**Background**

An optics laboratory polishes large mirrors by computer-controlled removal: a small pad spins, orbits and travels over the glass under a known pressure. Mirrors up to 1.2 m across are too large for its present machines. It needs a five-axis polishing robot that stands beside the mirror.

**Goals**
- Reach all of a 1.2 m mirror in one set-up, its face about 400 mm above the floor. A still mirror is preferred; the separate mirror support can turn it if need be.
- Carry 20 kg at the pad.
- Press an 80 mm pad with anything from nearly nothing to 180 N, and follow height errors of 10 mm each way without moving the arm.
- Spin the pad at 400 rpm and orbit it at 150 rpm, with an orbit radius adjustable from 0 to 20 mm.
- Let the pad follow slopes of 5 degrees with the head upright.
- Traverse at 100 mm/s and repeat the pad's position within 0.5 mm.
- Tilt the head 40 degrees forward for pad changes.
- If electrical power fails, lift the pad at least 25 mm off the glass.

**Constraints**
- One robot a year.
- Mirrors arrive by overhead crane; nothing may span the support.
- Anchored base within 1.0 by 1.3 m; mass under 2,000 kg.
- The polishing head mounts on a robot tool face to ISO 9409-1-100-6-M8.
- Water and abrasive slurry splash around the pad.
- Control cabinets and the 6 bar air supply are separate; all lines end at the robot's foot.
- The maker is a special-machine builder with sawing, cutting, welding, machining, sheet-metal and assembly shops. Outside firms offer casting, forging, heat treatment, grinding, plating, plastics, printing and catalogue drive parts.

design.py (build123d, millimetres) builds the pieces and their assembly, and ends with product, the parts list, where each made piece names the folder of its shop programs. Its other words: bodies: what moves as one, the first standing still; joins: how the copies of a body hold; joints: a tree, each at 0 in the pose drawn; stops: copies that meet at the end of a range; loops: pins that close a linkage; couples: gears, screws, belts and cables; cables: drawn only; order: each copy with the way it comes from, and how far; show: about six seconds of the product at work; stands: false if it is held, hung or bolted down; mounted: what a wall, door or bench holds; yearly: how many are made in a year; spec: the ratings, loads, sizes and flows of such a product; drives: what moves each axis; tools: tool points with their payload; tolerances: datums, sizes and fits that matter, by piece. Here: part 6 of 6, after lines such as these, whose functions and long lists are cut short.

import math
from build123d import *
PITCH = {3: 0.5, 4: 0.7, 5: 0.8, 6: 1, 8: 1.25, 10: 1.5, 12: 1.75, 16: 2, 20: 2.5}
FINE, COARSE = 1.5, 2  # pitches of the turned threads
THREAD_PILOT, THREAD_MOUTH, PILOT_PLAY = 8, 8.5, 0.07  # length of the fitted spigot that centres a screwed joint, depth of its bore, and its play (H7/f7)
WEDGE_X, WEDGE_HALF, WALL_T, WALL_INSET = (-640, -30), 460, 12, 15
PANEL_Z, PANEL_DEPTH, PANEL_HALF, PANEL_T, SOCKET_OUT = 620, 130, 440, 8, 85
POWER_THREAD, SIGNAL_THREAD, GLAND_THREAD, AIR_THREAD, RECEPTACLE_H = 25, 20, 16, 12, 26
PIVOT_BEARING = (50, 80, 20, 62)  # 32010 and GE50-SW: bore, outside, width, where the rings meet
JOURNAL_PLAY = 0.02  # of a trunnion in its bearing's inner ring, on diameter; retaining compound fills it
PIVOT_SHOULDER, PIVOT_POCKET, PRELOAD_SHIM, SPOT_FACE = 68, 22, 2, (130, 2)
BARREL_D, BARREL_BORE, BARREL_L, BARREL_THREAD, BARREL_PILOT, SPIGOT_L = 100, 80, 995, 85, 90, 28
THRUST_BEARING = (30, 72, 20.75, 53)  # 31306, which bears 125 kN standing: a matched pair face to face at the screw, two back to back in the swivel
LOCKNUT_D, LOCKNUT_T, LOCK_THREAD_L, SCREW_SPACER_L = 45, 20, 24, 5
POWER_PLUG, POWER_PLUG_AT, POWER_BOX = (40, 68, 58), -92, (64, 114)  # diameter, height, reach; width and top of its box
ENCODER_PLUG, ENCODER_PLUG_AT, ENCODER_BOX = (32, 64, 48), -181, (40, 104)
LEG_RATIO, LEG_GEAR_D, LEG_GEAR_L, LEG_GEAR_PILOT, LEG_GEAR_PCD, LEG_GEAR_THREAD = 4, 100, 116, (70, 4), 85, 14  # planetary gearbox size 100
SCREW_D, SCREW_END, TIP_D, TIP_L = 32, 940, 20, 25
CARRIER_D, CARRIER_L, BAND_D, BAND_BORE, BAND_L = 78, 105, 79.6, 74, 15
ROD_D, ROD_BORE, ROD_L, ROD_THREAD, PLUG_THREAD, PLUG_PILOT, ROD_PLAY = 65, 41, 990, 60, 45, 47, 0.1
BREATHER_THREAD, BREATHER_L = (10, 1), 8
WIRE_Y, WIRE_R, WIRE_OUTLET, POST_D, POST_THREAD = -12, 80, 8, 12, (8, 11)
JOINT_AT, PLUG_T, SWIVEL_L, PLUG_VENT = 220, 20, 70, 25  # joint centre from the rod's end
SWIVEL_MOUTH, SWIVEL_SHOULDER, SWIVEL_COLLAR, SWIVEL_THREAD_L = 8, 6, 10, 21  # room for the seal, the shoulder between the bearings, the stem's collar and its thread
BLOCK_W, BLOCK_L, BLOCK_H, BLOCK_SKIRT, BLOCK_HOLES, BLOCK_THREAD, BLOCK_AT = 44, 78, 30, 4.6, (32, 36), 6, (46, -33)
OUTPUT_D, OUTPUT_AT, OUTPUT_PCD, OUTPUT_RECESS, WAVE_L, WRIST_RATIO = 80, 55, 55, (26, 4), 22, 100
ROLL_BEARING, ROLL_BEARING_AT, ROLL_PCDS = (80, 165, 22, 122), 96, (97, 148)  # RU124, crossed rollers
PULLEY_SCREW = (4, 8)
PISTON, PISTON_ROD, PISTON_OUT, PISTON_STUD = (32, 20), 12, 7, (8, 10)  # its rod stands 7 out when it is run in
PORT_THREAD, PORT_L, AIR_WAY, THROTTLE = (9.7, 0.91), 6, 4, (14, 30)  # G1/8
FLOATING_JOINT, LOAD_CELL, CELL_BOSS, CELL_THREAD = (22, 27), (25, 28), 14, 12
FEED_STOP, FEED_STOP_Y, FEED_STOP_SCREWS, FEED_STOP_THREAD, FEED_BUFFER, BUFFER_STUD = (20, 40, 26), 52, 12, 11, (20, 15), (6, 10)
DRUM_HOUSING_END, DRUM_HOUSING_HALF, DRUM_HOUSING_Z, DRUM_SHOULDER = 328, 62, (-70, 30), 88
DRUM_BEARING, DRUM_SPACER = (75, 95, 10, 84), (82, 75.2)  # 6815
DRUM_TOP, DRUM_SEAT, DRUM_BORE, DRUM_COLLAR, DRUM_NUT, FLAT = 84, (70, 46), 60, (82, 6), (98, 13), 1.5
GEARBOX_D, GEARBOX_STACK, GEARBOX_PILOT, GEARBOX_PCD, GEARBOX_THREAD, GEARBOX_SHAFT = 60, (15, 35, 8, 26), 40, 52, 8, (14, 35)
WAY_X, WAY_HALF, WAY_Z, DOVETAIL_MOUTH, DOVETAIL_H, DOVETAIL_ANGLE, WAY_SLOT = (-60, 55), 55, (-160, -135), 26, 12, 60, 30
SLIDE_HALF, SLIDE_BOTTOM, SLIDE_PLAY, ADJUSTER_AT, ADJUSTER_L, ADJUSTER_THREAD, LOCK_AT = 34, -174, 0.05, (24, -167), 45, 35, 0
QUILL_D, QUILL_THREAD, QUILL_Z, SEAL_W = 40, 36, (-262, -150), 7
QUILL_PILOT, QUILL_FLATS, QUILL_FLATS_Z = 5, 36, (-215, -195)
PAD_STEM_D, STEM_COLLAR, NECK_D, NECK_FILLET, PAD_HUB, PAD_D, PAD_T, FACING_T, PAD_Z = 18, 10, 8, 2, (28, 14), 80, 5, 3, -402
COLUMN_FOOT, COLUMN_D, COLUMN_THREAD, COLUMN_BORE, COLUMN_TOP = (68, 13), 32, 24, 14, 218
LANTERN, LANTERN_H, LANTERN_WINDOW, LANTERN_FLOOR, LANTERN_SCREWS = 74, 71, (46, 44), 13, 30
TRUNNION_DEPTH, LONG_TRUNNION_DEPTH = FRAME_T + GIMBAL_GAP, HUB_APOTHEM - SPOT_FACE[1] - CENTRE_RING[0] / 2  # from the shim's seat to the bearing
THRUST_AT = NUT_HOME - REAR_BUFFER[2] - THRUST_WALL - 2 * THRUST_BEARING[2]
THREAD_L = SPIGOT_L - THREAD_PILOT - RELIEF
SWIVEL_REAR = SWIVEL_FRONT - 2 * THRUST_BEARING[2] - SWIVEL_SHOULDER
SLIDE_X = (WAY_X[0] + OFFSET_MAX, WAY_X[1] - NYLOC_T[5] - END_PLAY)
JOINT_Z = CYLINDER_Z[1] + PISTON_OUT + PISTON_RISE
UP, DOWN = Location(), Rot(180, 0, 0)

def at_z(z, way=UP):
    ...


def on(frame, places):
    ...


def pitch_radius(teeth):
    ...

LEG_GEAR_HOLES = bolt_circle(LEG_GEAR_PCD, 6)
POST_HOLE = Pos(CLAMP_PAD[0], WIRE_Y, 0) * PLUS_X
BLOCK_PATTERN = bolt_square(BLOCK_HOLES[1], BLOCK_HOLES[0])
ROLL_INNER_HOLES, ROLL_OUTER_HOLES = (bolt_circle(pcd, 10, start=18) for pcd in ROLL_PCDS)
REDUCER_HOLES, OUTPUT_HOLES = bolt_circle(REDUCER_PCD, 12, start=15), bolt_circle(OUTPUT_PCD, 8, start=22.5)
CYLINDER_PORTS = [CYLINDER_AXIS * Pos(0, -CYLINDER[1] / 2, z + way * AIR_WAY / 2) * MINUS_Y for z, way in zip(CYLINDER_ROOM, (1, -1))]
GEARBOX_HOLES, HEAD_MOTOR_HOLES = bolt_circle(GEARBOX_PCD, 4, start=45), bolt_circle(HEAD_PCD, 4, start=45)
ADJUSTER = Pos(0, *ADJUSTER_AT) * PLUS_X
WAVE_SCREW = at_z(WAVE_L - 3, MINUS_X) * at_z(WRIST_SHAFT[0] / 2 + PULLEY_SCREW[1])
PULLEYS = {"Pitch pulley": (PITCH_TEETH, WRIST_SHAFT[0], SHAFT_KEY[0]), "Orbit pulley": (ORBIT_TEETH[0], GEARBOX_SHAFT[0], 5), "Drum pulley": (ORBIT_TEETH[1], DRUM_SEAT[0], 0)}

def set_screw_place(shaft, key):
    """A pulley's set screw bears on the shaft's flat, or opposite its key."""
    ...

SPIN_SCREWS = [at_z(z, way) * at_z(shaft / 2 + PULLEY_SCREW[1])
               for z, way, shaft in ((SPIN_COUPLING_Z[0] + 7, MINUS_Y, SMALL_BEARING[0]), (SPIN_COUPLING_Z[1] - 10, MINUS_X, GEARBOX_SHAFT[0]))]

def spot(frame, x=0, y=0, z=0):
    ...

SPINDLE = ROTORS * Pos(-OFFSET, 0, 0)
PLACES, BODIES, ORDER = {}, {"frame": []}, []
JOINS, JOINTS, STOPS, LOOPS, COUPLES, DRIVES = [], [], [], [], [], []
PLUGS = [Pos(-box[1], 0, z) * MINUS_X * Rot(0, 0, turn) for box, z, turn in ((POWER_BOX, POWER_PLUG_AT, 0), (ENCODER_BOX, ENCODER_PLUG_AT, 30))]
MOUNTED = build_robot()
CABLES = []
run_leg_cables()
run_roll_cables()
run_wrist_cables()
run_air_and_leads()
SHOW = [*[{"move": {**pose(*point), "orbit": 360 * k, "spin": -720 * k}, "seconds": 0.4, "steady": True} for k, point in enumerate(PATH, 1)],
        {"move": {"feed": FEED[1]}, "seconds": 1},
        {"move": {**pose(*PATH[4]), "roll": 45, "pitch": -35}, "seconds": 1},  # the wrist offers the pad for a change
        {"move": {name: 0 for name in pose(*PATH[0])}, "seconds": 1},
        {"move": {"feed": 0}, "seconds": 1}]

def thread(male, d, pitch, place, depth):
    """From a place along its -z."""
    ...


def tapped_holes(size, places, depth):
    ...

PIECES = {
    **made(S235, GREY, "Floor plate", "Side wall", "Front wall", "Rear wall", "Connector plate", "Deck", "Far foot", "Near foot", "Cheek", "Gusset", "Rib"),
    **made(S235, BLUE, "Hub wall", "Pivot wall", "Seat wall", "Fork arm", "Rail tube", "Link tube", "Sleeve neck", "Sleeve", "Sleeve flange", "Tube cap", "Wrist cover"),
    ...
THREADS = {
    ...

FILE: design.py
    "Nose": [thread(True, BARREL_THREAD, COARSE, at_z(-SPIGOT_L, DOWN), THREAD_L)],
    "Carrier": [thread(False, ROD_THREAD, COARSE, at_z(CARRIER_L - THREAD_PILOT), SPIGOT_L - THREAD_PILOT)],
    "Rod": [thread(True, ROD_THREAD, COARSE, DOWN, THREAD_L), thread(False, PLUG_THREAD, FINE, at_z(ROD_L - THREAD_MOUTH), SPIGOT_L - THREAD_MOUTH)],
    "Rod plug": [thread(True, PLUG_THREAD, FINE, at_z(-SPIGOT_L, DOWN), THREAD_L)],
    "Stem": [thread(True, THRUST_BEARING[0], FINE, at_z(SWIVEL_REAR - JOINT_AT - 3), SWIVEL_THREAD_L - 3)],
    "Drum": [thread(True, DRUM_BEARING[0], COARSE, at_z(DRUM_SEAT[1]), DRUM_SEAT[1] - DRUM_HOUSING_Z[1] - 3)],
    "Sensor clamp": tapped_holes(POST_THREAD[0], [POST_HOLE], 13),
    "Wire post": [thread(True, POST_THREAD[0], PITCH[POST_THREAD[0]], at_z(-2), POST_THREAD[1] - 2)],
    "Breather": [thread(True, *BREATHER_THREAD, UP, BREATHER_L)],
    "Slide": [thread(False, QUILL_THREAD, FINE, at_z(SLIDE_BOTTOM + QUILL_PILOT, DOWN), WAY_Z[0] + DOVETAIL_H - SLIDE_BOTTOM - QUILL_PILOT),
              *tapped_holes(5, [Pos(SLIDE_X[1], 0, 0) * ADJUSTER], ADJUSTER_THREAD)],
    "Quill": [thread(True, QUILL_THREAD, FINE, at_z(QUILL_Z[1]), QUILL_Z[1] - SLIDE_BOTTOM - QUILL_PILOT - 3)],
    "Lantern": [thread(False, COLUMN_THREAD, FINE, DOWN, LANTERN_FLOOR)],
    "Column": [thread(True, COLUMN_THREAD, FINE, at_z(COLUMN_TOP + LANTERN_FLOOR), LANTERN_FLOOR - 3)],
    "Ball screw": [thread(True, THRUST_BEARING[0], FINE, at_z(THRUST_AT), LOCK_THREAD_L), *tapped_holes(8, [at_z(SCREW_END + TIP_L)], 18)],
    "Locknut": [thread(False, THRUST_BEARING[0], FINE, DOWN, LOCKNUT_T)],
    "Drum nut": [thread(False, DRUM_BEARING[0], COARSE, DOWN, DRUM_NUT[1])],
    "Leg motor": [thread(True, plug[0] - 8, FINE, place * at_z(12), 12) for plug, place in zip((POWER_PLUG, ENCODER_PLUG), PLUGS)],
    "Power plug": [thread(False, POWER_PLUG[0] - 8, FINE, DOWN, 12)],
    "Encoder plug": [thread(False, ENCODER_PLUG[0] - 8, FINE, DOWN, 12)],
    "Guide block": tapped_holes(5, on(at_z(BLOCK_H), BLOCK_PATTERN), BLOCK_THREAD),
    "Feed block": tapped_holes(5, on(at_z(BLOCK_H), BLOCK_PATTERN), BLOCK_THREAD),
    "Flexspline": tapped_holes(10, on(at_z(OUTPUT_AT), OUTPUT_HOLES), 15),
    "Roll bearing inner": tapped_holes(5, on(DOWN, ROLL_INNER_HOLES), ROLL_BEARING[2]),
    "Gearbox front": tapped_holes(5, on(DOWN, GEARBOX_HOLES), GEARBOX_THREAD),
    "Gearbox adapter": tapped_holes(4, on(at_z(sum(GEARBOX_STACK)), HEAD_MOTOR_HOLES), 12),
    "Adjusting screw": [thread(True, 5, PITCH[5], UP, ADJUSTER_L)],
    **{name: tapped_holes(PULLEY_SCREW[0], [set_screw_place(shaft, key) * at_z(over)], PULLEY_SCREW[1] + over)
       for name, (teeth, shaft, key) in PULLEYS.items() for over in [pitch_radius(teeth) - 3 - shaft / 2 - PULLEY_SCREW[1]]},
    "Leg gearbox": tapped_holes(8, on(DOWN, LEG_GEAR_HOLES), LEG_GEAR_THREAD),
    "Wave generator": tapped_holes(PULLEY_SCREW[0], [WAVE_SCREW], PULLEY_SCREW[1]),
    "Spin coupling": tapped_holes(PULLEY_SCREW[0], SPIN_SCREWS, PULLEY_SCREW[1]),
    "Piston": [thread(True, PISTON_STUD[0], PITCH[PISTON_STUD[0]], at_z(JOINT_Z, DOWN), PISTON_STUD[1])],
    "Floating joint": [*tapped_holes(PISTON_STUD[0], [DOWN], CELL_THREAD), thread(True, PISTON_STUD[0], PITCH[PISTON_STUD[0]], at_z(FLOATING_JOINT[1], DOWN), PISTON_STUD[1])],
    "Load cell": tapped_holes(PISTON_STUD[0], [DOWN, at_z(LOAD_CELL[1])], CELL_THREAD),
    "Air cylinder": [thread(False, *PORT_THREAD, CYLINDER_PORTS[0], PORT_L + 2)],
    "Throttle": [thread(True, *PORT_THREAD, UP, PORT_L), thread(False, *PORT_THREAD, at_z(THROTTLE[1]), PORT_L + 2)],
    "Holding valve": [thread(True, *PORT_THREAD, UP, PORT_L)],
    "Feed buffer": [thread(True, BUFFER_STUD[0], PITCH[BUFFER_STUD[0]], UP, BUFFER_STUD[1])],
    **{name: [thread(True, d, FINE, UP, PANEL_T + 4)] for name, d in (("Power socket", POWER_THREAD), ("Wrist socket", POWER_THREAD), ("Signal socket", SIGNAL_THREAD))},
    "Gland": [thread(True, GLAND_THREAD, FINE, UP, 8)],
    "Air fitting": [thread(True, AIR_THREAD, FINE, UP, WALL_T + 8)],
}
for piece, threads in THREADS.items():
    PIECES[piece]["threads"] = threads

TOLERANCES = {piece: {"features": [{"at": [(PIVOT_BEARING[0] - JOURNAL_PLAY) / 2, 0, -PRELOAD_SHIM - depth - PIVOT_BEARING[2] / 2], "size": "h7", "ra": 1.6}]}
              for piece, depth in (("Trunnion", TRUNNION_DEPTH), ("Long trunnion", LONG_TRUNNION_DEPTH))}

product = {
    "name": "LOMP five-axis hybrid optical polishing robot",
    "yearly": 1,
    "pieces": PIECES,
    "bodies": BODIES,
    "joins": JOINS,
    "joints": JOINTS,
    "stops": STOPS,
    "loops": LOOPS,
    "couples": COUPLES,
    "drives": DRIVES,
    "tools": [{"on": "Pad-1", "at": spot(SPINDLE, z=PAD_Z), "payload_kg": 20}],  # the 200 N that the pad may press with, taken as a weight
    "tolerances": TOLERANCES,
    "cables": CABLES,
    "order": ORDER,
    "show": SHOW,
    "stands": False,  # the arm overhangs the stand, which is anchored to the floor
    "mounted": MOUNTED,
    "spec": {"grams": 1730000},
}
